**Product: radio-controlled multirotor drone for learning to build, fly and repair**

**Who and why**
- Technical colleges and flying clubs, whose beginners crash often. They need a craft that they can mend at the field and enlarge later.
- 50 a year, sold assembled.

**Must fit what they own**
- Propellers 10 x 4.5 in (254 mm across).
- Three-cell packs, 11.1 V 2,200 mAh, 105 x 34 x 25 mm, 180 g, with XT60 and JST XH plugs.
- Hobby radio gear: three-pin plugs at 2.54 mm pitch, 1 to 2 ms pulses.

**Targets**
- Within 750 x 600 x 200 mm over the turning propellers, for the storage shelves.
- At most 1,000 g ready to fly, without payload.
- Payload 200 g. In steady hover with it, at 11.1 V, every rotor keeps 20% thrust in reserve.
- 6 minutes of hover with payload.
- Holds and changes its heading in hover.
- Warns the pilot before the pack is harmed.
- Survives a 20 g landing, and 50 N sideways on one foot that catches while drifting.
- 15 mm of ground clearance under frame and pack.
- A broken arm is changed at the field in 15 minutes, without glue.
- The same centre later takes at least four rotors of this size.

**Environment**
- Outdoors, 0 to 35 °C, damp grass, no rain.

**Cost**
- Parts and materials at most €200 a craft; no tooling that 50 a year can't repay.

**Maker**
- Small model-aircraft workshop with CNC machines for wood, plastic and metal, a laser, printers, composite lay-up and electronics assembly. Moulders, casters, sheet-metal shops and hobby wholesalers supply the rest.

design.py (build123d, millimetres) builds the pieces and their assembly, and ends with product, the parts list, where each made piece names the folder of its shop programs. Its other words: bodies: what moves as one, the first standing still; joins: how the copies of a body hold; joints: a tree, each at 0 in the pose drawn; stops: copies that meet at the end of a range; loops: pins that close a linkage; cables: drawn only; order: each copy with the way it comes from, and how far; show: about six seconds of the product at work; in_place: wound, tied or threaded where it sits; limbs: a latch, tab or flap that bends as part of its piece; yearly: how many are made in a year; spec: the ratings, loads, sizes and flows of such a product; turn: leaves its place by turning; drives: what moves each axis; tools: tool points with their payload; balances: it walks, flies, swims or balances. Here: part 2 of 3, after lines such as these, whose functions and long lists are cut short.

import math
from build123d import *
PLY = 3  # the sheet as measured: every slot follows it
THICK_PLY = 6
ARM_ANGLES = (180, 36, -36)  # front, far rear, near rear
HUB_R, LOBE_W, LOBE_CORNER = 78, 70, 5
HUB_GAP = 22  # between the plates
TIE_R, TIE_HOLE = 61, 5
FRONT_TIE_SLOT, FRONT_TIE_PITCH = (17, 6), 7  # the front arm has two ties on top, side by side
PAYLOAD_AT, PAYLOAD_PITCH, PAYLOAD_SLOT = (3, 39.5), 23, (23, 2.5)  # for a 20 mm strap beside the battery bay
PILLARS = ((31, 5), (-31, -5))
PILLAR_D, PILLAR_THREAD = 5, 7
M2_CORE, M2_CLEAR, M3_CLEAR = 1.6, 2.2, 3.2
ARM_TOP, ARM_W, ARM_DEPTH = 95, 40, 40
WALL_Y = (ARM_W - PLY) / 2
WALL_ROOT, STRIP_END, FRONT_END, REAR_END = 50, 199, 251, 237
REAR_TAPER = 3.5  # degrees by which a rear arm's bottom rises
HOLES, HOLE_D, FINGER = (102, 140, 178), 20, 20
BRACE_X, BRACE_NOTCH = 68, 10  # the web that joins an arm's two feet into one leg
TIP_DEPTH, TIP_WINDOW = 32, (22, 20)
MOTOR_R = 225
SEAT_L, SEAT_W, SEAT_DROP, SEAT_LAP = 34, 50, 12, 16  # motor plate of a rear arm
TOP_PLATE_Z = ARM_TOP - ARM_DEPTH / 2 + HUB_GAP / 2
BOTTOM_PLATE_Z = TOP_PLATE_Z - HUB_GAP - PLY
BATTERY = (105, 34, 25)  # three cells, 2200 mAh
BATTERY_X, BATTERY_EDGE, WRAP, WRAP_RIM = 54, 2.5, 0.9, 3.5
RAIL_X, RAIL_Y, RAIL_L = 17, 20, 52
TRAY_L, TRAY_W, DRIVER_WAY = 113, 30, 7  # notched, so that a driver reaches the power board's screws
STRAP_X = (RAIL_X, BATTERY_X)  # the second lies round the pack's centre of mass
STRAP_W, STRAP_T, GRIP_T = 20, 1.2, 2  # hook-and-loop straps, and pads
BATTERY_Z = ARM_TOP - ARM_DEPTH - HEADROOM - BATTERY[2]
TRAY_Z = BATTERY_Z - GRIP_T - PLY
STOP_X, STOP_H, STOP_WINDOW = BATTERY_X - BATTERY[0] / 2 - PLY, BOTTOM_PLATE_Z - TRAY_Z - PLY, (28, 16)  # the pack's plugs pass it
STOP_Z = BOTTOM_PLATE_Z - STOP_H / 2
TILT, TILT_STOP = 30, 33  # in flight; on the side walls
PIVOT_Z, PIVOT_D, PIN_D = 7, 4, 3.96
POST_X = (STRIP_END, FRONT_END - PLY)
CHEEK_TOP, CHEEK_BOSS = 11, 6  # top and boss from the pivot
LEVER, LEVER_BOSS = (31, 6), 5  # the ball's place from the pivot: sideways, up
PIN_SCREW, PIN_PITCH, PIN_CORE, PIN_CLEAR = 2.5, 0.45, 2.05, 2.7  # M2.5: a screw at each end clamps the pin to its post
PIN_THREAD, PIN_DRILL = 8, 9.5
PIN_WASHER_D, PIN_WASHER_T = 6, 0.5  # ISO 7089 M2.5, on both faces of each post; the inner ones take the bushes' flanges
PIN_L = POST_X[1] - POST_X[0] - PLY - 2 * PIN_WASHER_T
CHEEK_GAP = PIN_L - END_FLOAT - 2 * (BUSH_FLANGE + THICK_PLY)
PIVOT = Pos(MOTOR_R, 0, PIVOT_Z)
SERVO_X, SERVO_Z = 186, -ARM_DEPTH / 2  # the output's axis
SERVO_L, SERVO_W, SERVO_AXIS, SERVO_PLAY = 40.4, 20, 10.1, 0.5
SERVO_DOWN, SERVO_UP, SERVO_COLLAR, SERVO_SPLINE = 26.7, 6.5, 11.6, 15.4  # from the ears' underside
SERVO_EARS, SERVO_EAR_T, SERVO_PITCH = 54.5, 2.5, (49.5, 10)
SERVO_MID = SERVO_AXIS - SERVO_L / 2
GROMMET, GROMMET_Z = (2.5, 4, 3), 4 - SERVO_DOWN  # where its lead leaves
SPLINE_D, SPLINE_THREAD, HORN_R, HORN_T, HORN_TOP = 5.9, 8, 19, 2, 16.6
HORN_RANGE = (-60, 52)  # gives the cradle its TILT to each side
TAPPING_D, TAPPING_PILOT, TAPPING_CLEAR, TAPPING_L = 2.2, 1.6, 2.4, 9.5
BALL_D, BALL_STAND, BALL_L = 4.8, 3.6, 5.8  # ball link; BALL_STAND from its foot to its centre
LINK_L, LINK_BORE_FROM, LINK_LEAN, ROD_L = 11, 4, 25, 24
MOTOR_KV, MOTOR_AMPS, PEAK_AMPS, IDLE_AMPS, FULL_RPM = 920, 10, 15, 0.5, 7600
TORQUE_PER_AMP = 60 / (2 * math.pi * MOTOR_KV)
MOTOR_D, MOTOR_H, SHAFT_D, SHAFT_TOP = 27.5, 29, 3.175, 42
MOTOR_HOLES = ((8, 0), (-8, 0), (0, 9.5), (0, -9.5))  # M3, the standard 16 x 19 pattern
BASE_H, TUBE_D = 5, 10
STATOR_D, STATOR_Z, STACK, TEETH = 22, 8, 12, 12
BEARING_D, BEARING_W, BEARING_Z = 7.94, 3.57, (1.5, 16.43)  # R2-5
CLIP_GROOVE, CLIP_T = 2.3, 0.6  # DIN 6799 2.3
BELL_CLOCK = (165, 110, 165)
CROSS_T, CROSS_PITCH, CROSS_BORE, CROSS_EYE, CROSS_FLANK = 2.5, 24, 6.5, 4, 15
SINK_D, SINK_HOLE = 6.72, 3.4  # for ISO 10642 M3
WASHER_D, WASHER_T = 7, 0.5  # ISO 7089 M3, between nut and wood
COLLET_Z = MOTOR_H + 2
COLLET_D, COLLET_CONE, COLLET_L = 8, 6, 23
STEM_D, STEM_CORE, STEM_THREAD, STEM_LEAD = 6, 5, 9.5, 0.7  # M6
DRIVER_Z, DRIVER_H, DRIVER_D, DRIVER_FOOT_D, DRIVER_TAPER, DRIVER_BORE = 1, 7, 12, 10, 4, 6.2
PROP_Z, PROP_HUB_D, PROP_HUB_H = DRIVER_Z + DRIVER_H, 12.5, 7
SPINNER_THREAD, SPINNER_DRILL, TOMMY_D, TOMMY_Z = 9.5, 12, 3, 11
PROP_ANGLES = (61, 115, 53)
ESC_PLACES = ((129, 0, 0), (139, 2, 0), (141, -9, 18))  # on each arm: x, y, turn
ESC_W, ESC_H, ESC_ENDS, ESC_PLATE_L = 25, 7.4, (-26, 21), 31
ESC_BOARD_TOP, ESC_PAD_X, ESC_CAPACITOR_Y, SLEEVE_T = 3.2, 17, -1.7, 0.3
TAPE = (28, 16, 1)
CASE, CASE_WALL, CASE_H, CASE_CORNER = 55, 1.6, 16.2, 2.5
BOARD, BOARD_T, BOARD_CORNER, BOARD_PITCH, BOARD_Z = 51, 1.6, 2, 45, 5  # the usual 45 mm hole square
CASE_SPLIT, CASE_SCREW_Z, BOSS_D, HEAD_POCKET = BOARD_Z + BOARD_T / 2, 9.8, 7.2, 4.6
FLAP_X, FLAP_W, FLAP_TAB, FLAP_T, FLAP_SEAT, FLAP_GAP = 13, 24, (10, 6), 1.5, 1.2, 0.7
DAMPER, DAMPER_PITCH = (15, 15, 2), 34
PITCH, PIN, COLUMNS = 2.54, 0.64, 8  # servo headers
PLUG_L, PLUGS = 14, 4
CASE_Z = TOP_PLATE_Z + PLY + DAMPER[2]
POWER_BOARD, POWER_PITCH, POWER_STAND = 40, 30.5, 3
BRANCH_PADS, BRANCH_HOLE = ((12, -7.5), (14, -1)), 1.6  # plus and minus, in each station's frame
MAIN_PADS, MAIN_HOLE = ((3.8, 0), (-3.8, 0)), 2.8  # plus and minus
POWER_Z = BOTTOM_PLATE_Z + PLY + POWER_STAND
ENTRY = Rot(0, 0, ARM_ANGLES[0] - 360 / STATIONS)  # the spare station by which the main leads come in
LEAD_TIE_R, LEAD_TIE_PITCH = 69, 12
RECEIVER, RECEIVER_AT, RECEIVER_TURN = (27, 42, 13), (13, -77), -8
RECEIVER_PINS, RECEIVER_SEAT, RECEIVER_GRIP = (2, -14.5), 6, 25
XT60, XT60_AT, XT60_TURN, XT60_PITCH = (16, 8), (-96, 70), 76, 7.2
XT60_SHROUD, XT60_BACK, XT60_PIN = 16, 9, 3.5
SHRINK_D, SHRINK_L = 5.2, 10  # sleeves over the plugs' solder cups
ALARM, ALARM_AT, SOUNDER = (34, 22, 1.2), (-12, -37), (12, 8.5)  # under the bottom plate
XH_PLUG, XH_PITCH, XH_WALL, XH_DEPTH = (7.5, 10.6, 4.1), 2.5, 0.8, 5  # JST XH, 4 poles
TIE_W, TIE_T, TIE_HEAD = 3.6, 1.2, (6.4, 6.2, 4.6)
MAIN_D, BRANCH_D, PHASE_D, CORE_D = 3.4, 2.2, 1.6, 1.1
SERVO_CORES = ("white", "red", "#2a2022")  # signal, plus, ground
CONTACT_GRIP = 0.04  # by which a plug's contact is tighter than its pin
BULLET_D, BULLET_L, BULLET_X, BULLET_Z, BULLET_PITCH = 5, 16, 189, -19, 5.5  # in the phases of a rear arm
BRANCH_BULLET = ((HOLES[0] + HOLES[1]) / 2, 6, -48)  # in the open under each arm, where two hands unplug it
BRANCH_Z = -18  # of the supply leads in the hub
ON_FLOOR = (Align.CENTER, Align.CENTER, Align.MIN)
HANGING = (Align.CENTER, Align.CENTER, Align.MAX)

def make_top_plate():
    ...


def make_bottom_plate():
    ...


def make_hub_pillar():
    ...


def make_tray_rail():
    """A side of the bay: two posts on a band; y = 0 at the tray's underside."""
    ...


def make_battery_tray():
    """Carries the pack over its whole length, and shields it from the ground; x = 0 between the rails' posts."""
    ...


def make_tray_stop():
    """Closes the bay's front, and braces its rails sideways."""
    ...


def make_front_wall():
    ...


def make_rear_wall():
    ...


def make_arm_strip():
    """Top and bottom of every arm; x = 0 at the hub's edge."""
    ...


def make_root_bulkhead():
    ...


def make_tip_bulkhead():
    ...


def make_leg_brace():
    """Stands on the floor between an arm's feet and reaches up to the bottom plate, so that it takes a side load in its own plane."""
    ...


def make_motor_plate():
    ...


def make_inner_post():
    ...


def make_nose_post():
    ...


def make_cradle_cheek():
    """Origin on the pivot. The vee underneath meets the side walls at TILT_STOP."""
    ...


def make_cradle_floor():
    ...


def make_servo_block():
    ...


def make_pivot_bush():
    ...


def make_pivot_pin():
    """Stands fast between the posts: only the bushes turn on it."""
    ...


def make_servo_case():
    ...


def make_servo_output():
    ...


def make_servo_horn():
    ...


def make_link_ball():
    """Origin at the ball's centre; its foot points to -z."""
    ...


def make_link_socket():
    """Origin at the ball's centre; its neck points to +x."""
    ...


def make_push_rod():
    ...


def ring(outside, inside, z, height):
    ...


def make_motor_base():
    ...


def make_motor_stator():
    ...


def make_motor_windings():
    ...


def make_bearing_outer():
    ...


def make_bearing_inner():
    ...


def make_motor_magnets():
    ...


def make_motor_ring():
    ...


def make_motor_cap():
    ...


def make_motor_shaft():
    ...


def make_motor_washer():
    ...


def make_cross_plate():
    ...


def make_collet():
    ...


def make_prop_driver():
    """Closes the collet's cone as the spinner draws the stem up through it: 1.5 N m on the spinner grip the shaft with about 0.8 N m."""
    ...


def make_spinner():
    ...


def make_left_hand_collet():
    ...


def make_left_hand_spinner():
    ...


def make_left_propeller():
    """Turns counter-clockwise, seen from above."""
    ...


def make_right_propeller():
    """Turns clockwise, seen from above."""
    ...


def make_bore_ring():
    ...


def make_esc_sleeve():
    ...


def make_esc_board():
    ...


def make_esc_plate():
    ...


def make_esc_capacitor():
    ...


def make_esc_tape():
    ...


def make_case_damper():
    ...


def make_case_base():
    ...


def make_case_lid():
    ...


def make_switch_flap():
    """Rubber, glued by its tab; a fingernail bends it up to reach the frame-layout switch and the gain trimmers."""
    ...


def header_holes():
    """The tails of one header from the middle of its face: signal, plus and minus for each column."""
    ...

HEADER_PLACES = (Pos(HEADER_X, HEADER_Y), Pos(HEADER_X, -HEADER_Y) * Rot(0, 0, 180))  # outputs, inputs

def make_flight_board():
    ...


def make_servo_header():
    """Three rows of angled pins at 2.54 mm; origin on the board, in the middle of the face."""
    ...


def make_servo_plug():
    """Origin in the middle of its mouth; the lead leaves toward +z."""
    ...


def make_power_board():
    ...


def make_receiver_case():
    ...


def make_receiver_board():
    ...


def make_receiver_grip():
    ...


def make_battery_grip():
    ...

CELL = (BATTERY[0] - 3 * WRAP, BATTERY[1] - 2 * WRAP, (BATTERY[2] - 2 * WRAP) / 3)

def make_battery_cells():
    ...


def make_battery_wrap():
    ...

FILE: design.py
def make_battery_strap():
    """Round pack and tray, and closed underneath; z = 0 at the pack's underside."""
    under = TRAY_Z - BATTERY_Z
    with BuildPart() as strap:
        with BuildSketch(Plane.YZ) as loop:
            side = [(TRAY_W / 2, under), (BATTERY[1] / 2, 0), (BATTERY[1] / 2, BATTERY[2])]
            Polygon(*side, *((-y, z) for y, z in side[::-1]), align=None)
            fillet([v for v in loop.vertices() if v.Y > under + 1], BATTERY_EDGE)
            held = loop.face()
            offset(amount=STRAP_T)
            with Locations((0, under - STRAP_T)):
                Rectangle(TRAY_W - 2, 2 * STRAP_T)  # the overlap that closes it
            add(held, mode=Mode.SUBTRACT)
        extrude(amount=STRAP_W / 2, both=True)
    return strap.part


def xt60_section(inset):
    with BuildSketch() as section:
        Rectangle(XT60[0] - 2 * inset, XT60[1] - 2 * inset)
        chamfer(section.vertices().group_by(Axis.X)[0], 2.4 - inset / 2)  # key
    return section.sketch


def make_supply_plug():
    """XT60 male; its mouth lies at the origin, its leads leave toward +z."""
    outside, inside = xt60_section(0), xt60_section(0.8)
    with BuildPart() as plug:
        extrude(outside, amount=XT60_SHROUD)
        extrude(inside, amount=XT60_SHROUD / 2, mode=Mode.SUBTRACT)
        with Locations((0, 0, 1)), GridLocations(XT60_PITCH, 0, 2, 1):
            Cylinder(XT60_PIN / 2, XT60_SHROUD / 2, align=ON_FLOOR)
    return plug.part


def make_battery_plug():
    """XT60 female, in the same frame."""
    outside, nose = xt60_section(0), xt60_section(0.85)
    with BuildPart() as plug:
        extrude(outside, amount=-XT60_BACK)
        extrude(nose, amount=XT60_SHROUD / 2 - 0.2)
        with GridLocations(XT60_PITCH, 0, 2, 1):
            Cylinder((XT60_PIN - CONTACT_GRIP) / 2, XT60_SHROUD / 2, align=ON_FLOOR, mode=Mode.SUBTRACT)
    return plug.part


def make_plug_sleeve():
    with BuildPart() as sleeve:
        Cylinder(SHRINK_D / 2, SHRINK_L, align=ON_FLOOR)
        chamfer(sleeve.edges().sort_by(Axis.Z)[-1], SHRINK_L / 4, 0.5)
        Hole(MAIN_D / 2 + 0.05)
    return sleeve.part


def make_balance_plug():
    """Origin in the middle of its mouth; the lead leaves toward -x."""
    with BuildPart() as plug:
        Box(*XH_PLUG, align=(Align.MAX, Align.CENTER, Align.CENTER))
        with GridLocations(0, XH_PITCH, 1, 4):
            Box(2 * XH_DEPTH, PIN - CONTACT_GRIP, PIN - CONTACT_GRIP, mode=Mode.SUBTRACT)
    return plug.part


XH_SEAT = Pos(XH_DEPTH - ALARM[0] / 2, 0, ALARM[2] + XH_WALL + XH_PLUG[2] / 2)


def make_battery_alarm():
    """Board, sounder, a lamp for each cell, and the socket for the pack's balance plug."""
    with BuildPart() as alarm:
        Box(*ALARM, align=ON_FLOOR)
        with Locations((ALARM[0] / 2 - SOUNDER[0] / 2 - 2, 0, ALARM[2])):
            Cylinder(SOUNDER[0] / 2, SOUNDER[1], align=ON_FLOOR)
            with Locations((0, 0, SOUNDER[1])):
                Hole(1, 2)
        with Locations((-3, 0, ALARM[2])), GridLocations(0, 5, 1, 3):
            Box(3, 1.5, 1, align=ON_FLOOR)
        with Locations(XH_SEAT):
            with Locations((-XH_DEPTH, 0, 0)):
                Box(XH_DEPTH + 2, XH_PLUG[1] + 2 * XH_WALL, XH_PLUG[2] + 2 * XH_WALL, align=(Align.MIN, Align.CENTER, Align.CENTER))
            Box(XH_DEPTH, XH_PLUG[1] + 0.2, XH_PLUG[2] + 0.2, align=(Align.MAX, Align.CENTER, Align.CENTER), mode=Mode.SUBTRACT)
            with GridLocations(0, XH_PITCH, 1, 4):
                Box(XH_DEPTH - 1, PIN, PIN, align=(Align.MAX, Align.CENTER, Align.CENTER))
    return alarm.part


def make_bullet_connector():
    with BuildPart() as bullet:
        Cylinder(BULLET_D / 2, BULLET_L)
        chamfer(bullet.edges().filter_by(GeomType.CIRCLE), 1)
        Hole(BRANCH_D / 2 + 0.05)
    return bullet.part


def chord_depth(hole, aside=0):
    """From a hole's centre to a tie that lies against its side, in the middle or aside of it."""
    return math.sqrt(hole ** 2 - (TIE_W + 2 * aside) ** 2) / 2


def arm_tie(taper, inner=TIE_R + chord_depth(TIE_HOLE), aside=0):
    """Drawn tight through a hub plate and the first hole of the strip beside it."""
    outer = HOLES[0] - chord_depth(HOLE_D, aside)
    face = (HUB_R - outer) * math.tan(math.radians(taper))
    under, over = TOP_PLATE_Z - ARM_TOP, TOP_PLATE_Z + PLY - ARM_TOP
    with BuildPart() as tie:
        with BuildSketch(Plane.XZ) as loop:
            held = Polygon((inner, under), (HUB_R + PLY, under), (outer, face - PLY), (outer, face), (HUB_R, 0), (inner + 7, over + 1.5), (inner, over), align=None)
            offset(amount=TIE_T)
            add(held, mode=Mode.SUBTRACT)
        extrude(amount=TIE_W / 2, both=True)
        with Locations((inner + 3.5, 0, over)):
            Box(*TIE_HEAD, align=ON_FLOOR)
    return tie.part


def make_arm_tie():
    return arm_tie(0)


def make_front_tie():
    return arm_tie(0, TIE_R + FRONT_TIE_SLOT[1] / 2, FRONT_TIE_PITCH / 2)  # one of the two on top of the front arm


def make_rear_tie():
    return arm_tie(REAR_TAPER)  # under a rear arm


def make_lead_tie():
    """Holds both main leads down on the bottom plate, so that a pull on the plug spares the pads"""
    with BuildPart() as tie:
        with BuildSketch(Plane.YZ) as loop:
            Rectangle(LEAD_TIE_PITCH - 2 * chord_depth(TIE_HOLE), PLY + MAIN_D, align=(Align.CENTER, Align.MIN))
            fillet(loop.vertices().group_by(Axis.Y)[-1], MAIN_D / 2)
            held = loop.face()
            offset(amount=TIE_T)
            add(held, mode=Mode.SUBTRACT)
        extrude(amount=TIE_W / 2, both=True)
        Box(TIE_HEAD[1], TIE_HEAD[0], TIE_HEAD[2], align=HANGING)
    return tie.part


# ======== Standard parts: a screw's origin is under its head, nuts and washers stand on z = 0

def screw(d, length, head_d, head_h, recess="cross", point=0):
    with BuildPart() as part:
        Cylinder(head_d / 2, head_h, align=ON_FLOOR)
        fillet(part.edges().sort_by(Axis.Z)[-1], head_h * (0.5 if recess == "cross" else 0.1))
        Cylinder(d / 2, length, align=HANGING)
        chamfer(part.edges().sort_by(Axis.Z)[0], point or 0.12 * d)
        with BuildSketch(Plane.XY.offset(head_h)):
            if recess == "cross":
                Rectangle(head_d / 2, d / 5)
                Rectangle(d / 5, head_d / 2)
            else:
                RegularPolygon(0.375 * d, 6, major_radius=False)
        extrude(amount=-0.55 * head_h, mode=Mode.SUBTRACT)
    return part.part


def nut(d, flats, hexagon, over_insert=None):
    with BuildPart() as part:
        with BuildSketch():
            RegularPolygon(flats / 2, 6, major_radius=False, rotation=30)
        extrude(amount=hexagon)
        if over_insert:
            Cylinder(0.47 * flats, over_insert, align=ON_FLOOR)
            fillet(part.edges().sort_by(Axis.Z)[-1], 0.3)
        Hole(d / 2)
    return part.part


def make_motor_screw():
    with BuildPart() as part:
        Cone(1.5, SINK_D / 2, SINK_D / 2 - 1.5, align=HANGING)
        Cylinder(1.5, 6, align=HANGING)
        with BuildSketch():
            RegularPolygon(1, 6, major_radius=False)
        extrude(amount=-1.3, mode=Mode.SUBTRACT)
    return part.part


def make_e_clip():
    with BuildPart() as clip:
        with BuildSketch():
            Circle(3)
            Circle(CLIP_GROOVE / 2, mode=Mode.SUBTRACT)
            Polygon((0, -0.97), (1, -0.97), (3, -1.6), (3, 1.6), (1, 0.97), (0, 0.97), align=None, mode=Mode.SUBTRACT)
        extrude(amount=CLIP_T)
    return clip.part


# ======== Places

FLIP = Rot(180, 0, 0)
ARMS = [Rot(0, 0, angle) * Pos(0, 0, ARM_TOP) for angle in ARM_ANGLES]
FRONT, REAR = ARMS[0], ARMS[1:]
UNDERSIDE = Pos(0, 0, -ARM_DEPTH) * FLIP
WALLS = [Pos(0, y + PLY / 2, 0) * Rot(90, 0, 0) for y in (-WALL_Y, WALL_Y)]
STRIPS = [[Pos(HUB_R, 0, -PLY), Pos(HUB_R, 0, -ARM_DEPTH) * Rot(0, -taper, 0)] for taper in (0, REAR_TAPER, REAR_TAPER)]


def across(x, z=0, y=0):
    """A flat piece that stands across an arm."""
    return Pos(x, y, z) * Location(Plane.YZ)


def square(pitch, z=0):
    return [Pos(x * pitch / 2, y * pitch / 2, z) for x in (-1, 1) for y in (-1, 1)]


def at(place, x=0, y=0, z=0):
    return (place * Pos(x, y, z)).position


def toward(place, x=0, y=0, z=0):
    return at(place, x, y, z) - place.position


SEATS = [FRONT * PIVOT * Pos(0, 0, CHEEK_TOP), *(arm * Pos(MOTOR_R, 0, -SEAT_DROP) for arm in REAR)]
MOTORS = [seat * Pos(0, 0, CROSS_T) * Rot(0, 0, 45) for seat in SEATS]
BELLS = [seat * Pos(0, 0, CROSS_T) * Rot(0, 0, clock) for seat, clock in zip(SEATS, BELL_CLOCK)]
COLLETS = [Pos(at(motor, z=COLLET_Z)) * Rot(0, 0, angle) for motor, angle in zip(MOTORS, PROP_ANGLES)]
ESCS = [arm * Pos(x, y, TAPE[2]) * Rot(0, 0, turn) for arm, (x, y, turn) in zip(ARMS, ESC_PLACES)]
CHEEK_X = MOTOR_R - CHEEK_GAP / 2 - THICK_PLY

SERVO = FRONT * Pos(SERVO_X, -ARM_W / 2, SERVO_Z) * Rot(90, 0, 0)
HORN_BALL = SERVO * Pos(HORN_R, 0, HORN_TOP - HORN_T - BALL_STAND) * FLIP
LEVER_BALL = FRONT * across(CHEEK_X - BALL_STAND, PIVOT_Z + LEVER[1], -LEVER[0]) * FLIP
ROD_WAY = (LEVER_BALL.position - HORN_BALL.position).normalized()
SOCKETS = [Location(Plane(ball.position, way, way.cross(toward(ball, z=1)).cross(way))) for ball, way in ((HORN_BALL, ROD_WAY), (LEVER_BALL, -ROD_WAY))]
PUSH_ROD = Location(Plane((HORN_BALL.position + LEVER_BALL.position) / 2 + ROD_WAY * ROD_L / 2, z_dir=ROD_WAY))

CONTROLLER = Pos(0, 0, CASE_Z)
HEADERS = [CONTROLLER * Pos(0, 0, BOARD_Z + BOARD_T) * place for place in HEADER_PLACES]
PLUG_X = [column[0][0] for column in header_holes()]
OUTPUT_PLUGS = [HEADERS[0] * Pos(x, 0, 1.5 * PITCH) * Rot(-90, 0, 0) for x in PLUG_X[:PLUGS]]
INPUT_PLUGS = [HEADERS[1] * Pos(-x, 0, 1.5 * PITCH) * Rot(-90, 0, 0) for x in PLUG_X[:PLUGS]]
RADIO = Pos(*RECEIVER_AT, BOTTOM_PLATE_Z - GRIP_T - RECEIVER[2]) * Rot(0, 0, RECEIVER_TURN)
RADIO_PLUGS = [RADIO * Pos(*RECEIVER_PINS, RECEIVER_SEAT) * Pos((k - 1.5) * PITCH + PITCH, 0, 0) for k in range(PLUGS)]
PACK = Pos(BATTERY_X, 0, BATTERY_Z)
MAIN_PLUG = Pos(*XT60_AT, XT60[1] / 2) * Rot(0, 0, XT60_TURN) * Location(Plane.YZ) * Pos(0, 0, (XT60_BACK - XT60_SHROUD) / 2)
SLEEVES = [MAIN_PLUG * Pos(k * XT60_PITCH / 2, 0, 0) * end for end in (Pos(0, 0, -XT60_BACK) * FLIP, Pos(0, 0, XT60_SHROUD)) for k in (1, -1)]
ALARM_PLACE = Pos(*ALARM_AT, BOTTOM_PLATE_Z - TAPE[2]) * FLIP
BALANCE_PLUG = ALARM_PLACE * XH_SEAT
POST_FACES = [FRONT * across(x, PIVOT_Z) * turn for x, turn in ((POST_X[0], FLIP), (POST_X[1] + PLY, Pos()))]  # the outer ones, on the pivot

if __name__ == "__main__":
    front_wall, rear_wall, strip, rail, pillar = make_front_wall(), make_rear_wall(), make_arm_strip(), make_tray_rail(), make_hub_pillar()
    root_bulkhead, tip_bulkhead, motor_plate, cheek, bush = make_root_bulkhead(), make_tip_bulkhead(), make_motor_plate(), make_cradle_cheek(), make_pivot_bush()
    base, stator, windings, magnets, flux_ring = make_motor_base(), make_motor_stator(), make_motor_windings(), make_motor_magnets(), make_motor_ring()
    cap, shaft, outer_race, inner_race, shaft_washer = make_motor_cap(), make_motor_shaft(), make_bearing_outer(), make_bearing_inner(), make_motor_washer()
    cross, driver, bore_ring, right_propeller = make_cross_plate(), make_prop_driver(), make_bore_ring(), make_right_propeller()
    left_collet, left_spinner = make_left_hand_collet(), make_left_hand_spinner()
    sleeve, esc_board, esc_plate, capacitor, tape = make_esc_sleeve(), make_esc_board(), make_esc_plate(), make_esc_capacitor(), make_esc_tape()
    ball, socket, header, plug, damper = make_link_ball(), make_link_socket(), make_servo_header(), make_servo_plug(), make_case_damper()
    servo_block, tie, bullet, clip, motor_screw = make_servo_block(), make_arm_tie(), make_bullet_connector(), make_e_clip(), make_motor_screw()
    m2_screw, m3_screw, tapping = screw(2, 8, 3.8, 2, "hex"), screw(3, 12, 5.6, 2.4), screw(TAPPING_D, TAPPING_L, 4.2, 1.8, point=0.8)
    m2_nut, m3_nut, jam_nut = nut(2, 4, 1.6, 2.2), nut(3, 5.5, 2.4, 4), nut(2, 4, 1.6)
    spacer, washer, rear_tie = ring(6, M3_CLEAR, 0, POWER_STAND), ring(WASHER_D, M3_CLEAR, 0, WASHER_T), make_rear_tie()
    pin_screw, pin_washer = screw(PIN_SCREW, 10, 4.5, 2.5, "hex"), ring(PIN_WASHER_D, PIN_CLEAR, 0, PIN_WASHER_T)
    brace, strap, plug_sleeve, front_tie = make_leg_brace(), make_battery_strap(), make_plug_sleeve(), make_front_tie()

    assembly = Compound(children=[
        Pos(0, 0, BOTTOM_PLATE_Z) * make_bottom_plate(),  # Bottom plate-1
        Pos(0, 0, TOP_PLATE_Z) * make_top_plate(),  # Top plate-1
        *[Pos(*p, BOTTOM_PLATE_Z + PLY) * pillar for p in PILLARS],  # Hub pillar
        *[Pos(*p, z) * turn * m2_screw for z, turn in ((BOTTOM_PLATE_Z, FLIP), (TOP_PLATE_Z + PLY, Pos())) for p in PILLARS],  # Pillar screw
        *[Pos(RAIL_X, y + PLY / 2, TRAY_Z) * Rot(90, 0, 0) * rail for y in (-RAIL_Y, RAIL_Y)],  # Tray rail
        Pos(RAIL_X, 0, TRAY_Z) * make_battery_tray(),  # Battery tray-1
        across(STOP_X, STOP_Z) * make_tray_stop(),  # Tray stop-1
        Pos(0, 0, POWER_Z) * make_power_board(),  # Power board-1
        *[place * spacer for place in square(POWER_PITCH, POWER_Z - POWER_STAND)],  # Board spacer
        *[place * FLIP * screw(3, 14, 5.6, 2.4) for place in square(POWER_PITCH, BOTTOM_PLATE_Z - WASHER_T)],  # Board screw
        *[place * washer for place in square(POWER_PITCH, BOTTOM_PLATE_Z - WASHER_T)],  # Board washer
        *[place * m3_nut for place in square(POWER_PITCH, POWER_Z + BOARD_T)],  # Board nut
        ENTRY * Pos(LEAD_TIE_R, 0, BOTTOM_PLATE_Z) * make_lead_tie(),  # Lead tie-1

        *[FRONT * place * front_wall for place in WALLS],  # Front wall
        *[arm * place * rear_wall for arm in REAR for place in WALLS],  # Rear wall
        *[arm * place * strip for arm, places in zip(ARMS, STRIPS) for place in places],  # Arm strip
        *[arm * across(HUB_R, -ARM_DEPTH / 2) * root_bulkhead for arm in ARMS],  # Root bulkhead
        *[arm * across(BRACE_X, -ARM_TOP) * brace for arm in ARMS],  # Leg brace
        *[arm * across(STRIP_END, -TIP_DEPTH / 2) * tip_bulkhead for arm in REAR],  # Tip bulkhead
        *[seat * Pos(0, 0, -PLY) * motor_plate for seat in SEATS[1:]],  # Motor plate
        *[FRONT * Pos(0, y, 0) * front_tie for y in (-FRONT_TIE_PITCH / 2, FRONT_TIE_PITCH / 2)],  # Front tie
        *[place * tie for place in (*REAR, FRONT * UNDERSIDE)],  # Arm tie
        *[arm * UNDERSIDE * rear_tie for arm in REAR],  # Rear tie

        FRONT * across(POST_X[0]) * make_inner_post(),  # Inner post-1
        FRONT * across(POST_X[1]) * make_nose_post(),  # Nose post-1
        *[FRONT * across(x, PIVOT_Z) * cheek for x in (CHEEK_X, MOTOR_R + CHEEK_GAP / 2)],  # Cradle cheek
        SEATS[0] * Pos(0, 0, -PLY) * make_cradle_floor(),  # Cradle floor-1
        *[FRONT * PIVOT * Rot(0, turn, 0) * Pos(0, 0, MOTOR_R - CHEEK_X) * bush for turn in (-90, 90)],  # Pivot bush
        FRONT * across(MOTOR_R - PIN_L / 2, PIVOT_Z) * make_pivot_pin(),  # Pivot pin-1
        *[face * Pos(0, 0, z) * pin_washer for z in (-PLY - PIN_WASHER_T, 0) for face in POST_FACES],  # Pin washer
        *[face * Pos(0, 0, PIN_WASHER_T) * pin_screw for face in POST_FACES],  # Pin screw
        *[SERVO * Pos(SERVO_MID, 0, -2 * PLY) * place * servo_block for place in PolarLocations(SERVO_PITCH[0] / 2, 2, 180)],  # Servo block
        SERVO * make_servo_case(),  # Servo case-1
        SERVO * make_servo_output(),  # Servo output-1
        SERVO * make_servo_horn(),  # Servo horn-1
        SERVO * Pos(0, 0, HORN_TOP) * screw(3, 8, 5.6, 2.4),  # Horn screw-1
        *[SERVO * Pos(SERVO_MID, 0, SERVO_EAR_T) * place * tapping for place in GridLocations(*SERVO_PITCH, 2, 2)],  # Servo screw
        *[place * ball for place in (HORN_BALL, LEVER_BALL)],  # Link ball
        *[place * socket for place in SOCKETS],  # Link socket
        PUSH_ROD * make_push_rod(),  # Push rod-1
        *[place * across(LINK_L) * jam_nut for place in SOCKETS],  # Rod nut
        HORN_BALL * Pos(0, 0, -BALL_STAND - HORN_T) * FLIP * screw(2, 12, 3.8, 2, "hex"),  # Horn ball screw-1
        LEVER_BALL * Pos(0, 0, BALL_L - BALL_STAND) * screw(2, 16, 3.8, 2, "hex"),  # Lever ball screw-1
        *[place * m2_nut for place in (HORN_BALL * Pos(0, 0, BALL_L - BALL_STAND), LEVER_BALL * Pos(0, 0, -BALL_STAND - THICK_PLY) * FLIP)],  # Ball nut

        *[motor * Pos(0, 0, -CROSS_T) * cross for motor in MOTORS],  # Cross plate
        *[motor * Pos(*p, -CROSS_T) * FLIP * motor_screw for motor in MOTORS for p in MOTOR_HOLES],  # Motor screw
        *[seat * place * m3_screw for seat in SEATS for place in square(CROSS_PITCH, CROSS_T)],  # Mount screw
        *[seat * place * washer for seat in SEATS for place in square(CROSS_PITCH, -PLY - WASHER_T)],  # Mount washer
        *[seat * place * FLIP * m3_nut for seat in SEATS for place in square(CROSS_PITCH, -PLY - WASHER_T)],  # Mount nut
        *[motor * base for motor in MOTORS],  # Motor base
        *[motor * stator for motor in MOTORS],  # Motor stator
        *[motor * windings for motor in MOTORS],  # Motor windings
        *[motor * Pos(0, 0, z) * outer_race for motor in MOTORS for z in BEARING_Z],  # Motor bearing outer
        *[bell * Pos(0, 0, z) * inner_race for bell in BELLS for z in BEARING_Z],  # Motor bearing inner
        *[bell * shaft for bell in BELLS],  # Motor shaft
        *[bell * cap for bell in BELLS],  # Motor cap
        *[bell * flux_ring for bell in BELLS],  # Motor ring
        *[bell * magnets for bell in BELLS],  # Motor magnets
        *[bell * shaft_washer for bell in BELLS],  # Motor washer
        *[bell * Pos(0, 0, BEARING_Z[0] - 0.3 - CLIP_T) * clip for bell in BELLS],  # Motor circlip
        *[place * left_collet for place in COLLETS[:2]],  # Left-hand collet
        COLLETS[2] * make_collet(),  # Collet-1
        *[place * Pos(0, 0, DRIVER_Z) * driver for place in COLLETS],  # Prop driver
        *[place * Pos(0, 0, PROP_Z) * right_propeller for place in COLLETS[:2]],  # Right propeller
        COLLETS[2] * Pos(0, 0, PROP_Z) * make_left_propeller(),  # Left propeller-1
        *[place * Pos(0, 0, PROP_Z) * bore_ring for place in COLLETS],  # Bore ring
        *[place * Pos(0, 0, PROP_Z + PROP_HUB_H) * left_spinner for place in COLLETS[:2]],  # Left-hand spinner
        COLLETS[2] * Pos(0, 0, PROP_Z + PROP_HUB_H) * make_spinner(),  # Spinner-1

        *[esc * Pos(0, 0, -TAPE[2]) * tape for esc in ESCS],  # ESC tape
        *[esc * sleeve for esc in ESCS],  # ESC sleeve
        *[esc * esc_board for esc in ESCS],  # ESC board
        *[esc * esc_plate for esc in ESCS],  # ESC heat plate
        *[esc * capacitor for esc in ESCS],  # ESC capacitor
        *[arm * across(BULLET_X, BULLET_Z, k * BULLET_PITCH) * bullet for arm in REAR for k in (-1, 0, 1)],  # Phase connector
        *[arm * across(BRANCH_BULLET[0], BRANCH_BULLET[2], k * BRANCH_BULLET[1]) * bullet for arm in ARMS for k in (1, -1)],  # Supply connector

        *[place * damper for place in square(DAMPER_PITCH, TOP_PLATE_Z + PLY)],  # Case damper
        CONTROLLER * make_case_base(),  # Case base-1
        CONTROLLER * Pos(0, 0, BOARD_Z) * make_flight_board(),  # Flight board-1
        *[place * header for place in HEADERS],  # Servo header
        CONTROLLER * make_case_lid(),  # Case lid-1
        CONTROLLER * Pos(0, 0, CASE_H - FLAP_SEAT) * make_switch_flap(),  # Switch flap-1
        *[CONTROLLER * place * tapping for place in square(BOARD_PITCH, CASE_SCREW_Z)],  # Case screw
        *[place * plug for place in OUTPUT_PLUGS + INPUT_PLUGS + RADIO_PLUGS],  # Servo plug
        RADIO * Pos(0, (RECEIVER[1] - RECEIVER_GRIP) / 2, RECEIVER[2]) * make_receiver_grip(),  # Receiver grip-1
        RADIO * make_receiver_case(),  # Receiver case-1
        RADIO * make_receiver_board(),  # Receiver board-1

        PACK * Pos(0, 0, -GRIP_T) * make_battery_grip(),  # Battery grip-1
        PACK * make_battery_wrap(),  # Battery wrap-1
        PACK * make_battery_cells(),  # Battery cells-1
        *[Pos(x, 0, BATTERY_Z) * strap for x in STRAP_X],  # Battery strap
        MAIN_PLUG * make_battery_plug(),  # Battery plug-1
        MAIN_PLUG * make_supply_plug(),  # Supply plug-1
        SLEEVES[0] * plug_sleeve,  # Red sleeve-1
        *[place * plug_sleeve for place in SLEEVES[1:]],  # Black sleeve
        ALARM_PLACE * Pos(0, 0, -TAPE[2]) * tape,  # Alarm tape-1
        ALARM_PLACE * make_battery_alarm(),  # Battery alarm-1
        BALANCE_PLUG * make_balance_plug(),  # Balance plug-1
    ])


# ======== Leads

def lead(d, colour, *corners, radius=40, last_on="frame"):
    """A wire along straight runs from corner to corner, each corner rounded as widely as its runs and the radius allow."""
    points = [Vector(p) for p in corners]
    runs = [b - a for a, b in zip(points, points[1:])]
    room = [run.length * (0.95 if k in (0, len(runs) - 1) else 0.5) for k, run in enumerate(runs)]
    way = [(points[0], runs[0])]
    for k, (before, after) in enumerate(zip(runs, runs[1:])):
        reach = min(room[k], room[k + 1], max(1, radius * math.tan(math.radians(before.get_angle(after)) / 2)))
        for point, run in ((points[k + 1] - before.normalized() * reach, before), (points[k + 1] + after.normalized() * reach, after)):
            if (point - way[-1][0]).length > 1.5 and (point - points[-1]).length > 1.5:
                way.append((point, run))
    way.append((points[-1], runs[-1]))
    bodies = ["frame"] * (len(way) - 1) + [last_on]
    return {"d": d, "finish": f"{colour} plastic", "through": [[body, point, run.normalized()] for body, (point, run) in zip(bodies, way)]}


def ribbon(colours, first, last, *corners):
    """A flat lead: its cores lie side by side along 'first' at the start, and twist evenly to lie along 'last' at the end."""
    middle = lead(CORE_D, colours[0], *corners)["through"]
    ways, sides = [way for *_, way in middle], [first]
    for before, after in zip(ways, ways[1:]):
        bend = before.cross(after)
        sides.append(sides[-1].rotate(Axis((0, 0, 0), bend), before.get_angle(after)) if bend.length > 1e-6 else sides[-1])
    twist = (math.degrees(math.atan2(sides[-1].cross(last).dot(ways[-1]), sides[-1].dot(last))) + 90) % 180 - 90
    sides = [side.rotate(Axis((0, 0, 0), way), twist * k / (len(ways) - 1)) for k, (side, way) in enumerate(zip(sides, ways))]
    return [{"d": CORE_D, "finish": f"{colour} plastic",
             "through": [[body, point + side * ((len(colours) - 1) / 2 - k) * CORE_D, way] for (body, point, way), side in zip(middle, sides)]} for k, colour in enumerate(colours)]


def by_hub(*points):
    """Points whose heights count from the arms' top."""
    return [Vector(x, y, ARM_TOP + z) for x, y, z in points]


def esc_pad(n, x, y, d):
    return at(ESCS[n], x, y, ESC_BOARD_TOP + d / 2)


def branch_lead(n, pole, colour):
    """From a speed controller down through the arm to its connector, and from there up through the first hole and the root bulkhead to the board."""
    side = 2 * pole - 1
    x, y = BRANCH_PADS[pole]
    rise = ESC_BOARD_TOP + BRANCH_D / 2 + TAPE[2]
    drop = (HOLES[0] - 3.5, 6 * side) if n < 2 else (HOLES[0] + side, -1 + 4.5 * side)
    start = [esc_pad(n, -ESC_PAD_X, 9 * side, BRANCH_D)] + ([esc_pad(n, ESC_ENDS[0] - (1 if n == 1 else 6), 9 * side, BRANCH_D)] if n else [])
    aside, under = BRANCH_BULLET[1] * side, BRANCH_BULLET[2]
    way = [(*drop, rise), (*drop, -12), (HOLES[1], aside, -12), (HOLES[1], aside, under), (HOLES[0], aside, under), (HOLES[0], aside, -24), (HUB_R, 4 * side, -22),
           (WALL_ROOT - 4, y, BRANCH_Z), (x, y, BRANCH_Z), (x, y, POWER_Z + BOARD_T - ARM_TOP)]
    return lead(BRANCH_D, colour, *start, *(at(ARMS[n], *point) for point in way), radius=9)


def signal_lead(n, plug, *over_hub):
    rise = ESC_BOARD_TOP + CORE_D / 2 + TAPE[2]
    x, y, run, arch = (HOLES[0] - 2.5, 3, 1, 0) if n < 2 else (HOLES[0] - 3, -1, 9, 7)
    start = [esc_pad(n, -ESC_PAD_X, 5.8, CORE_D)] + ([esc_pad(n, ESC_ENDS[0] - run, 5.8, CORE_D) + Vector(0, 0, arch / 2)] if n else [])
    inside = [*start, at(ARMS[n], x, y, rise + arch), at(ARMS[n], x, y, -14)]
    return ribbon(SERVO_CORES, Vector(0, 0, 1), toward(ESCS[n], y=1), at(plug, z=PLUG_L), *over_hub, *inside[::-1])


def phase_lead(n, k, colour):
    start = [esc_pad(n, ESC_PAD_X, 7 * k, PHASE_D), esc_pad(n, ESC_ENDS[1] + 2, 7 * k, PHASE_D)]
    end = at(SEATS[n], -MOTOR_D / 2 + 4.5, 2 * k, CROSS_T + 3.5)
    height = end.Z - ARM_TOP
    if n == 0:
        return lead(PHASE_D, colour, *start, at(FRONT, 166, 1.7 * k, 5), at(FRONT, 186, 6 + 1.7 * k, 6), at(FRONT, 196, 2 * k, height), end, last_on="cradle")
    y, gap = k * BULLET_PITCH, (STRIP_END + PLY + MOTOR_R - SEAT_L / 2) / 2
    return lead(PHASE_D, colour, *start, at(ARMS[n], HOLES[2] - 3, y, 5), at(ARMS[n], HOLES[2] - 3, y, BULLET_Z), at(ARMS[n], gap, y, BULLET_Z),
                at(ARMS[n], gap, 2 * k, height), end, radius=6)


def main_leads(pole, colour):
    """From the pack round the front leg to its plug, and from the craft's plug under the tie to the board."""
    side, x, arch = 2 * pole - 1, (0.5 - pole) * XT60_PITCH, POWER_Z + BOARD_T + 14
    tied = (side * MAIN_D / 2, BOTTOM_PLATE_Z + PLY + MAIN_D / 2)
    to_board = [at(MAIN_PLUG, x, 0, XT60_SHROUD), at(MAIN_PLUG, x, 0, XT60_SHROUD + 24 + x), Vector(-47, 100 + x, BOTTOM_PLATE_Z - 6),
                at(ENTRY, HUB_R + 12 + x / 2, *tied), at(ENTRY, LEAD_TIE_R - 25, *tied), at(ENTRY, POWER_BOARD / 2 + 8, side * XT60_PITCH / 2, arch),
                (*MAIN_PADS[pole], arch), (*MAIN_PADS[pole], POWER_Z + BOARD_T)]
    outlet, turn = at(PACK, -CELL[0] / 2, 4 * side, BATTERY[2] / 2), at(MAIN_PLUG, x, 0, -XT60_BACK - 33 - x)
    from_pack = [outlet, outlet + Vector(-22, 0, 0), (-55, turn.Y + 2, turn.Z + 8), turn, at(MAIN_PLUG, x, 0, -XT60_BACK)]
    return [lead(MAIN_D, colour, *from_pack, radius=15 + x / 2), lead(MAIN_D, colour, *to_board, radius=16 + x)]


def balance_lead():
    outlet, back = at(PACK, -CELL[0] / 2, -11, BATTERY[2] / 2), at(BALANCE_PLUG, -XH_PLUG[0])
    return ribbon(("red", "yellow", "blue", "black"), Vector(0, 1, 0), Vector(0, 1, 0), outlet, (back.X - 13, outlet.Y, outlet.Z), back + Vector(-13, 0, 0), back)


def radio_lead(k, colours, bow):
    """The first channel brings the receiver its supply; the others have only the core on the signal pin."""
    aside = 0 if len(colours) > 1 else PITCH
    mouth, top = at(INPUT_PLUGS[k], 0, -aside, PLUG_L), at(RADIO_PLUGS[k], 0, -aside, PLUG_L)
    return ribbon(colours, Vector(0, 0, 1), toward(RADIO, y=1), mouth, mouth + Vector(0, -bow, 0), *by_hub((5 + 1.3 * k, -63, 1 + aside), (top.X, top.Y, aside - 2)), top)


SERVO_EXIT = at(SERVO, SERVO_AXIS + GROMMET[0], 0, GROMMET_Z)


def made(name, material, finish, **more):
    return {name: {"folder": name.lower().replace(" ", "_").replace("-", "_"), "material": material, "finish": finish, **more}}


def unit(name, *parts):
    """The pieces of one bought unit: name, material, finish, grams."""
    return {piece: {"bought": name, "material": material, "finish": finish, "grams": grams} for piece, material, finish, grams in parts}


def thread(male, d, pitch, start, end):
    return {"male": male, "d": d, "pitch": pitch, "from": start, "to": end}


def copies(name, first, last=None):
    return [f"{name}-{k}" for k in range(first, (last or first) + 1)]


def nth(name, n, each=1):
    """The copies of a piece that belong to arm n."""
    return copies(name, n * each + 1, (n + 1) * each)


def put(names, way=(0, 0, 1), travel=40):
    return {"put": [names] if isinstance(names, str) else names, "from": Vector(way), "travel": travel}


def each(names, way, travel=40):
    return [put(name, way, travel) for name in names]


UP, DOWN = (0, 0, 1), (0, 0, -1)
WOOD = ("Top plate", "Bottom plate", "Tray rail", "Battery tray", "Tray stop", "Front wall", "Rear wall", "Arm strip", "Root bulkhead", "Tip bulkhead",
        "Leg brace", "Motor plate", "Inner post", "Nose post", "Cradle cheek", "Cradle floor", "Servo block")
TIES = ("Front tie", "Arm tie", "Rear tie", "Lead tie")
ADAPTER = "propeller adapter 3.175 to M6"  # sold with the motor, as is the cross mount
PIECES = {
    **{name: entry for piece in WOOD for name, entry in made(piece, "plywood", "#e8dcc8 birch plywood").items()},  # varnished, edges too, but for the glue joints
    **made("Hub pillar", "aluminium 6061-T6", "aluminium", threads=[thread(False, 2, 0.4, [0, 0, z], [0, 0, z + PILLAR_THREAD]) for z in (0, HUB_GAP - PILLAR_THREAD)]),
    **made("Pivot bush", "brass C360", "brass"),
    **made("Pivot pin", "stainless steel 303", "stainless steel",
           threads=[thread(False, PIN_SCREW, PIN_PITCH, [0, 0, z], [0, 0, z + PIN_THREAD]) for z in (0, PIN_L - PIN_THREAD)]),
    **made("Case base", "PA12", "#34495a plastic"),
    **made("Case lid", "PA12", "#34495a plastic"),
    **made("Switch flap", "rubber EPDM", "#3b5263 rubber"),
    **made("Case damper", "foam", "black foam"),
    **made("ESC tape", "foam", "white foam"),  # tapes and dampers are cut from sheet that is adhesive on both faces
    **made("Alarm tape", "foam", "white foam", folder="esc_tape"),
    **made("Flight board", "FR4", "green"),
    **made("Power board", "FR4", "green"),
    **unit(f"brushless outrunner motor 2212, {MOTOR_KV} KV, 11.1 V {MOTOR_AMPS} A, {PEAK_AMPS} A peak, shaft 3.175",
           ("Motor base", "aluminium", "#e09a35 paint", 6), ("Motor stator", "electrical steel", "dark grey steel", 12), ("Motor windings", "copper", "copper", 10),
           ("Motor bearing outer", "bearing steel", "steel", 0.5), ("Motor bearing inner", "bearing steel", "steel", 0.2), ("Motor shaft", "hardened steel", "steel", 2.4),
           ("Motor cap", "aluminium", "#e09a35 paint", 2.5), ("Motor ring", "steel", "chrome", 7.5), ("Motor magnets", "neodymium", "nickel", 7),
           ("Motor washer", "brass", "brass", 0.02), ("Motor circlip", "spring steel", "blackened steel", 0.1)),
    **unit("cross mount for a 2212 motor, holes 16 x 19", ("Cross plate", "aluminium", "aluminium", 4)),
    **unit(f"slit collet of a {ADAPTER}", ("Collet", "aluminium", "aluminium", 1.6)),
    **unit(f"slit collet of a {ADAPTER}, left-hand", ("Left-hand collet", "aluminium", "aluminium", 1.6)),
    **unit(f"drive hub of a {ADAPTER}", ("Prop driver", "aluminium", "aluminium", 1.3)),
    **unit(f"spinner of a {ADAPTER}", ("Spinner", "aluminium", "polished aluminium", 3.3)),
    **unit(f"spinner of a {ADAPTER}, left-hand", ("Left-hand spinner", "aluminium", "polished aluminium", 3.3)),
    **unit("propeller 10 x 4.5, clockwise", ("Right propeller", "PA6-GF30", "#2f62f0 plastic", 8)),
    **unit("propeller 10 x 4.5, counter-clockwise", ("Left propeller", "PA6-GF30", "#2f62f0 plastic", 8)),
    **unit("propeller bore ring 8 to 6", ("Bore ring", "PA6", "#2f62f0 plastic", 0.1)),
    **unit("brushless speed controller 20 A, 2 to 3 cells, multirotor firmware, 5 V 2 A output",
           ("ESC sleeve", "polyolefin", "clear", 1), ("ESC board", "FR4", "#5b6f9a plastic", 8), ("ESC heat plate", "aluminium", "#f2f6f6 paint", 4), ("ESC capacitor", "aluminium", "#33415c plastic", 1)),
    **unit("hobby servo, standard case with eyelets, 5 V 1 A, 0.4 N m",
           ("Servo case", "ABS", "#151b2e plastic", 36), ("Servo output", "POM", "white plastic", 1), ("Servo horn", "PA6", "#2438a8 plastic", 1)),

    **unit("ball link 4.8, bore 2, M2 neck", ("Link ball", "brass", "nickel", 0.4), ("Link socket", "PA6", "white plastic", 0.15)),
    **unit("radio receiver 2.4 GHz, six channels, 5 V", ("Receiver case", "ABS", "#f08a12 plastic", 4), ("Receiver board", "FR4", "black plastic", 4)),
    **unit("lithium polymer flight pack, 3 cells, 11.1 V 2200 mAh 25C, with balance lead", ("Battery wrap", "PVC", "#2f78f0 plastic", 12), ("Battery cells", "lithium polymer", "aluminium", 168)),
    **unit("XT60 plug, female, 60 A", ("Battery plug", "PA6", "#e6c26a plastic", 3.3)),
    **unit("XT60 plug, male, 60 A", ("Supply plug", "PA6", "#e6c26a plastic", 3.3)),
    **unit("JST XH plug, 4 poles", ("Balance plug", "PA6", "white plastic", 0.4)),
    **unit("bullet connector pair 3.5, sleeved, 30 A", ("Phase connector", "brass", "black plastic", 1), ("Supply connector", "brass", "black plastic", 1)),
    **unit("low-voltage alarm for 3 cells, 3.5 V a cell, 95 dB, JST XH socket", ("Battery alarm", "FR4", "black plastic", 5)),
    **unit("heat-shrink sleeve 6 x 10, red", ("Red sleeve", "polyolefin", "#b0281e plastic", 0.1)),
    **unit("heat-shrink sleeve 6 x 10, black", ("Black sleeve", "polyolefin", "black plastic", 0.1)),
    **unit("pin header 3 x 8, 2.54 pitch, angled", ("Servo header", "brass in PBT", "black plastic", 1.6)),
    **unit("servo plug, 3 poles, 2.54 pitch", ("Servo plug", "PBT", "#27303c plastic", 0.3)),
    **unit("cable tie 3.6 x 140, nylon, 180 N", *((name, "PA66", "#f0ec5a plastic", 0.6) for name in TIES)),
    **unit("hook-and-loop strap 20 x 150", ("Battery strap", "nylon webbing", "black fabric", 3)),
    **unit("non-slip battery pad 96 x 22, self-adhesive", ("Battery grip", "sponge rubber", "black rubber", 1.2)),
    **unit("hook-and-loop pad 26 x 25, self-adhesive", ("Receiver grip", "nylon fabric", "#141a28 fabric", 0.6)),
    **unit("round spacer M3 x 3, bore 3.2, outside 6, nylon", ("Board spacer", "PA66", "white plastic", 0.07)),
    **{name: {"bought": size} for name, size in {  # motor, pillar and pin screws go in with medium thread lock
        "Pillar screw": "ISO4762 M2x8", "Board screw": "ISO7045 M3x14", "Board washer": "ISO7089 M3", "Board nut": "ISO10511 M3",
        "Mount screw": "ISO7045 M3x12", "Mount washer": "ISO7089 M3", "Mount nut": "ISO10511 M3", "Rod nut": "ISO4032 M2",
        "Motor screw": "ISO10642 M3x6", "Horn screw": "ISO7045 M3x8", "Servo screw": "TAPPING 2.2x9.5", "Case screw": "TAPPING 2.2x9.5",
        "Pin screw": "ISO4762 M2.5x10", "Pin washer": "ISO7089 M2.5",
        "Horn ball screw": "ISO4762 M2x12", "Lever ball screw": "ISO4762 M2x16", "Ball nut": "ISO10511 M2", "Push rod": f"ROD M2x{ROD_L}"}.items()},
}
PIECES["Motor base"]["threads"] = [thread(False, 3, 0.5, [*p, 0], [*p, BASE_H]) for p in MOTOR_HOLES]
PIECES["Servo output"]["threads"] = [thread(False, 3, 0.5, [0, 0, SERVO_SPLINE], [0, 0, SERVO_SPLINE - SPLINE_THREAD])]
PIECES["Link socket"]["threads"] = [thread(False, 2, 0.4, [LINK_L, 0, 0], [LINK_BORE_FROM, 0, 0])]
for collet, spinner, left in (("Collet", "Spinner", False), ("Left-hand collet", "Left-hand spinner", True)):
    PIECES[collet]["threads"] = [{**thread(True, STEM_D, 1, [0, 0, COLLET_L], [0, 0, COLLET_L - STEM_THREAD]), "left": left}]
    PIECES[spinner]["threads"] = [{**thread(False, STEM_D, 1, [0, 0, 0], [0, 0, SPINNER_THREAD]), "left": left}]
for band in (*TIES, "Battery strap"):
    PIECES[band]["flexible"] = True

ROTORS = ("front rotor", "far rotor", "near rotor")
PROPELLERS = ("Right propeller-1", "Right propeller-2", "Left propeller-1")
WALL_NAMES = [copies("Front wall", 1, 2), copies("Rear wall", 1, 2), copies("Rear wall", 3, 4)]
RIBS = [["Inner post-1", "Nose post-1"], ["Tip bulkhead-1"], ["Tip bulkhead-2"]]
COLLET_NAMES, SPINNER_NAMES = ([f"Left-hand {part}-1", f"Left-hand {part}-2", f"{part.title()}-1"] for part in ("collet", "spinner"))
UPPER_TIES = (copies("Front tie", 1, 2), ["Arm tie-1"], ["Arm tie-2"])
LOWER_TIES = ("Arm tie-3", "Rear tie-1", "Rear tie-2")
ESC_PARTS = ("ESC sleeve", "ESC board", "ESC heat plate", "ESC capacitor")
BATTERY_PARTS = ["Battery wrap-1", "Battery cells-1"]


def fixed_parts(n):
    return [*nth("Motor base", n), *nth("Motor stator", n), *nth("Motor windings", n), *nth("Motor bearing outer", n, 2)]


def bell_parts(n):
    return [*(f"Motor {part}-{n + 1}" for part in ("shaft", "cap", "ring", "magnets", "washer", "circlip")), *nth("Motor bearing inner", n, 2)]


def inner_parts(n):
    return [*nth("Arm strip", n, 2), *nth("Root bulkhead", n), *nth("Leg brace", n), *RIBS[n]]


def motor_steps(n):
    aside = {"group": f"motor {n + 1}", "steps": [put(fixed_parts(n) + bell_parts(n)), put(nth("Cross plate", n), DOWN), put(nth("Motor screw", n, 4), DOWN)]}
    return [aside, put(f"@motor {n + 1}"), put(nth("Mount screw", n, 4)), put(nth("Mount washer", n, 4), DOWN), put(nth("Mount nut", n, 4), DOWN)]


def arm_steps(n):
    out, side = toward(ARMS[n], x=1), toward(ARMS[n], y=1)
    blocks = [] if n else copies("Servo block", 1, 2)
    steps = [put(WALL_NAMES[n][0]), *each(blocks + inner_parts(n), side), put(WALL_NAMES[n][1], side)]
    if n:
        steps += [put(f"Motor plate-{n}", out), *motor_steps(n), put(nth("Phase connector", n - 1, 3), out, 70)]
    else:
        cradle = [put("Cradle cheek-1"), put("Cradle floor-1"), put("Cradle cheek-2", DOWN), put("Pivot bush-1", -out), put("Pivot bush-2", out), *motor_steps(0),
                  put("Pivot pin-1", out, 60)]
        rod = [put("Push rod-1"), put("Rod nut-1", -ROD_WAY), put("Rod nut-2", ROD_WAY), put(["Link socket-1", "Link ball-1"], -ROD_WAY), put(["Link socket-2", "Link ball-2"], ROD_WAY)]
        steps += [put(["Servo case-1", "Servo output-1", "Servo horn-1"], -side, 50), put(copies("Servo screw", 1, 4), -side), put("Horn screw-1", -side),
                  {"group": "cradle", "steps": cradle}, put("@cradle"), put(copies("Pin washer", 1, 2), UP, 10),
                  put("Pin washer-3", -out, 15), put("Pin screw-1", -out, 15), put("Pin washer-4", out, 15), put("Pin screw-2", out, 15),
                  {"group": "push rod", "steps": rod}, {"put": ["@push rod"], "path": [-out * 6, [0, 0, 70]]},
                  put("Ball nut-1", out), put("Horn ball screw-1", -side), put("Lever ball screw-1", -out), put("Ball nut-2", out, 10)]
    return [{"group": f"arm {n + 1}", "steps": steps}, put(f"@arm {n + 1}", out, 50), {"put": [*UPPER_TIES[n], LOWER_TIES[n]], "in_place": "threaded"},
            put(nth("ESC tape", n)), put([f"{part}-{n + 1}" for part in ESC_PARTS]), put(nth("Supply connector", n, 2), DOWN)]


product = {
    "name": "Plywood multirotor, five-station hub with three arms",
    "yearly": 50,
    "pieces": PIECES,
    "bodies": {
        "frame": ["Bottom plate-1"],
        "horn": ["Servo output-1", "Servo horn-1", "Horn screw-1", "Link ball-1", "Horn ball screw-1", "Ball nut-1"],
        "push rod": ["Push rod-1", *copies("Link socket", 1, 2), *copies("Rod nut", 1, 2)],
        "cradle": [*copies("Cradle cheek", 1, 2), "Cradle floor-1", *copies("Pivot bush", 1, 2), "Link ball-2", "Lever ball screw-1", "Ball nut-2", "Cross plate-1",
                   *nth("Motor screw", 0, 4), *nth("Mount screw", 0, 4), *nth("Mount washer", 0, 4), *nth("Mount nut", 0, 4), *fixed_parts(0)],
        **{rotor: [*bell_parts(n), PROPELLERS[n], COLLET_NAMES[n], SPINNER_NAMES[n], *nth("Prop driver", n), *nth("Bore ring", n)] for n, rotor in enumerate(ROTORS)},
    },
    "joins": [
        *([rail, plate, "glue"] for rail in copies("Tray rail", 1, 2) for plate in ("Bottom plate-1", "Battery tray-1", "Tray stop-1")),
        *(["Tray stop-1", plate, "glue"] for plate in ("Bottom plate-1", "Battery tray-1")),
        *([wall, part, "glue"] for n in range(3) for wall in WALL_NAMES[n] for part in inner_parts(n)),
        *([wall, f"Motor plate-{n}", "glue"] for n in (1, 2) for wall in WALL_NAMES[n]),
        *([tie, part, "tie"] for n in range(3) for tie in UPPER_TIES[n] for part in ("Top plate-1", f"Arm strip-{2 * n + 1}")),
        *([LOWER_TIES[n], part, "tie"] for n in range(3) for part in ("Bottom plate-1", f"Arm strip-{2 * n + 2}")),
        ["Lead tie-1", "Bottom plate-1", "tie"],
        *(["Alarm tape-1", part, "glue"] for part in ("Bottom plate-1", "Battery alarm-1")),
        *([f"Cradle cheek-{k}", part, "glue"] for k in (1, 2) for part in ("Cradle floor-1", f"Pivot bush-{k}")),
        *([block, "Front wall-1", "glue"] for block in copies("Servo block", 1, 2)),
        *([COLLET_NAMES[n], f"Motor shaft-{n + 1}", "clamp"] for n in range(3)),  # shut by a cone and a nut on its own axis, not by a cross screw
        *([f"ESC tape-{n + 1}", part, "glue"] for n in range(3) for part in (f"Arm strip-{2 * n + 1}", f"ESC sleeve-{n + 1}")),
        *([f"ESC board-{k}", f"ESC {part}-{k}", how] for k in (1, 2, 3) for part, how in (("capacitor", "solder"), ("heat plate", "glue"))),
        *([damper, part, "glue"] for damper in copies("Case damper", 1, 4) for part in ("Top plate-1", "Case base-1")),
        *([header, "Flight board-1", "solder"] for header in copies("Servo header", 1, 2)),
        *([plug, pins, "press"] for k, pins in enumerate(("Servo header-1", "Servo header-2", "Receiver board-1")) for plug in nth("Servo plug", k, PLUGS)),  # sprung contacts, pulled off by hand
        ["Switch flap-1", "Case lid-1", "glue"],
        *(["Receiver grip-1", part, "glue"] for part in ("Bottom plate-1", "Receiver case-1")),
        ["Battery grip-1", "Battery tray-1", "glue"],
        *([strap, part, "tie"] for strap in copies("Battery strap", 1, 2) for part in ("Battery tray-1", "Battery wrap-1")),
        ["Battery plug-1", "Supply plug-1", "press"], ["Balance plug-1", "Battery alarm-1", "press"],  # sprung contacts, pulled apart by hand
    ],
    "joints": [
        {"name": "yaw servo", "type": "hinge", "on": "frame", "moves": "horn", "at": at(SERVO, z=SERVO_COLLAR), "axis": toward(SERVO, z=1), "range": HORN_RANGE},
        {"name": "rod", "type": "ball", "on": "horn", "moves": "push rod", "at": HORN_BALL.position, "axis": toward(HORN_BALL, z=1),
         "range": {"tilt": [-LINK_LEAN, LINK_LEAN], "lean": [-LINK_LEAN, LINK_LEAN], "turn": [-180, 180]}},
        {"name": "yaw tilt", "type": "hinge", "on": "frame", "moves": "cradle", "at": at(FRONT * PIVOT), "axis": [1, 0, 0], "range": [-TILT_STOP, TILT_STOP]},
        *({"name": rotor, "type": "hinge", "on": "frame" if n else "cradle", "moves": rotor, "at": at(MOTORS[n], z=STATOR_Z), "axis": UP} for n, rotor in enumerate(ROTORS)),
    ],
    "stops": [{"joint": "yaw tilt", "at": k * TILT_STOP, "between": ["Cradle cheek-1", wall]} for k, wall in zip((-1, 1), WALL_NAMES[0])],
    "limbs": [{"name": "flap", "of": "Switch flap-1", "box": [[FLAP_X, -FLAP_W, 0], [CASE, FLAP_W, FLAP_T]],
               "at": at(CONTROLLER, FLAP_X, 0, CASE_H - FLAP_SEAT + FLAP_T), "axis": [0, -1, 0], "range": [0, 90]}],
    "loops": [{"between": ["push rod", "cradle"], "type": "ball", "at": LEVER_BALL.position, "axis": ROD_WAY}],
    "drives": [
        *({"joint": rotor, "by": [f"Motor stator-{n + 1}", f"Motor magnets-{n + 1}"], "speed": 6 * FULL_RPM, "brake": False,
           "rated": round(TORQUE_PER_AMP * (MOTOR_AMPS - IDLE_AMPS), 3), "peak": round(TORQUE_PER_AMP * (PEAK_AMPS - IDLE_AMPS), 3)} for n, rotor in enumerate(ROTORS)),
        {"joint": "yaw servo", "by": ["Servo case-1", "Servo output-1"], "rated": 0.12, "peak": 0.35, "speed": 270, "brake": False},
    ],
    "tools": [{"on": "Bottom plate-1", "at": [*PAYLOAD_AT, BOTTOM_PLATE_Z], "payload_kg": 0.2}],  # none is fitted; its strap goes through the bottom plate's slots
    "balances": True,
    # Rail 11.1 V, from the pack (55 A; 10 A drawn in hover, 42 A at the most): 14 AWG through the XT60 pair, which is the hard stop, to the power board (55 A),
    #   and from there an 18 AWG pair to each 20 A speed controller, its plus on a socket and its minus on a pin, so that they can't be swapped.
    #   Each controller drives one motor (15 A peak) by three 20 AWG phases, and senses it by the idle one; the propeller's slipstream cools both.
    #   The flight board's outputs end at 90% throttle. With 0.22 ohm in winding, controller and pack, a motor then runs at 7600 rpm on a full pack
    #   (0.14 N m, 14 A, 6.8 N of thrust), and at 6900 rpm on 11.1 V (11.5 A, 5.6 N).
    #   As is usual for flight, nothing may break this rail in the air: it has no fuse, protection board or cut-off. The alarm on the balance lead
    #   sounds when any cell sinks to 3.5 V, about two minutes before the pack is empty; both plugs are pulled after the flight.
    # Rail 5 V 2 A, from the front speed controller by its signal lead: flight board (0.05 A), receiver (0.04 A) and servo (1 A stalled).
    # Rail 3.3 V, from the flight board's regulator: gyroscope and accelerometer (4 mA).
    # Outputs 1 to 4 of the flight board: yaw servo, front, far and near speed controller. Inputs 1 to 4: the receiver's roll, pitch, throttle and yaw.
    #   Its gains are set by three trimmers under the flap; input columns 6 to 8 are its serial port, for the servo's centre and for new firmware.
    #   It starts the rotors only on a stick command, stops them on another or when the signal fails, and levels the yaw cradle whenever they stop.
    "cables": [
        *main_leads(0, "red"), *main_leads(1, "black"), *balance_lead(),
        *(branch_lead(n, pole, colour) for n in range(3) for pole, colour in enumerate(("red", "black"))),
        *(phase_lead(n, k, colour) for n in range(3) for k, colour in ((-1, "black"), (0, "#e0b060"), (1, "red"))),
        *ribbon(SERVO_CORES, Vector(0, 0, 1), toward(SERVO, y=1),
                at(OUTPUT_PLUGS[0], z=PLUG_L), *by_hub((-6.5, 46, 7), (-26, 70, 10), (-45, 95, 10), (-56, 64, 8), (-59, 45, 4), (-57, 42, -23), (-38, 26, -25), (-42, -8, -25)),
                at(FRONT, 82, 8, -27), at(FRONT, 100, 11.5, -27), at(FRONT, 150, 10.5, SERVO_Z), at(FRONT, 207, 10.5, SERVO_Z), at(FRONT, 207, 2.7, SERVO_Z), SERVO_EXIT),
        *signal_lead(0, OUTPUT_PLUGS[1], *by_hub((-4, 57, 6), (-24, 60, 0), (-43, 59, 0), (-58, 44, 0), (-55, 39, -15), (-38, 24, -14), (-41, -2, -14))),
        *signal_lead(1, OUTPUT_PLUGS[2], *by_hub((-1.3, 52, 6), (-10, 66, 3), (-22, 88, 0), (-16, 84, -20), (0, 45, -20)), at(ARMS[1], 30, 4, -14)),
        *signal_lead(2, OUTPUT_PLUGS[3], *by_hub((1.3, 50, 6), (29, 35, 4), (55, 20, 3), (69, 3, 2), (68, -1, -15), (41, -3, -14)), at(ARMS[2], 42, 2, -14)),
        *radio_lead(0, SERVO_CORES, 16), *radio_lead(1, ["red"], 7), *radio_lead(2, ["white"], 7), *radio_lead(3, ["#d98a90"], 7),
    ],
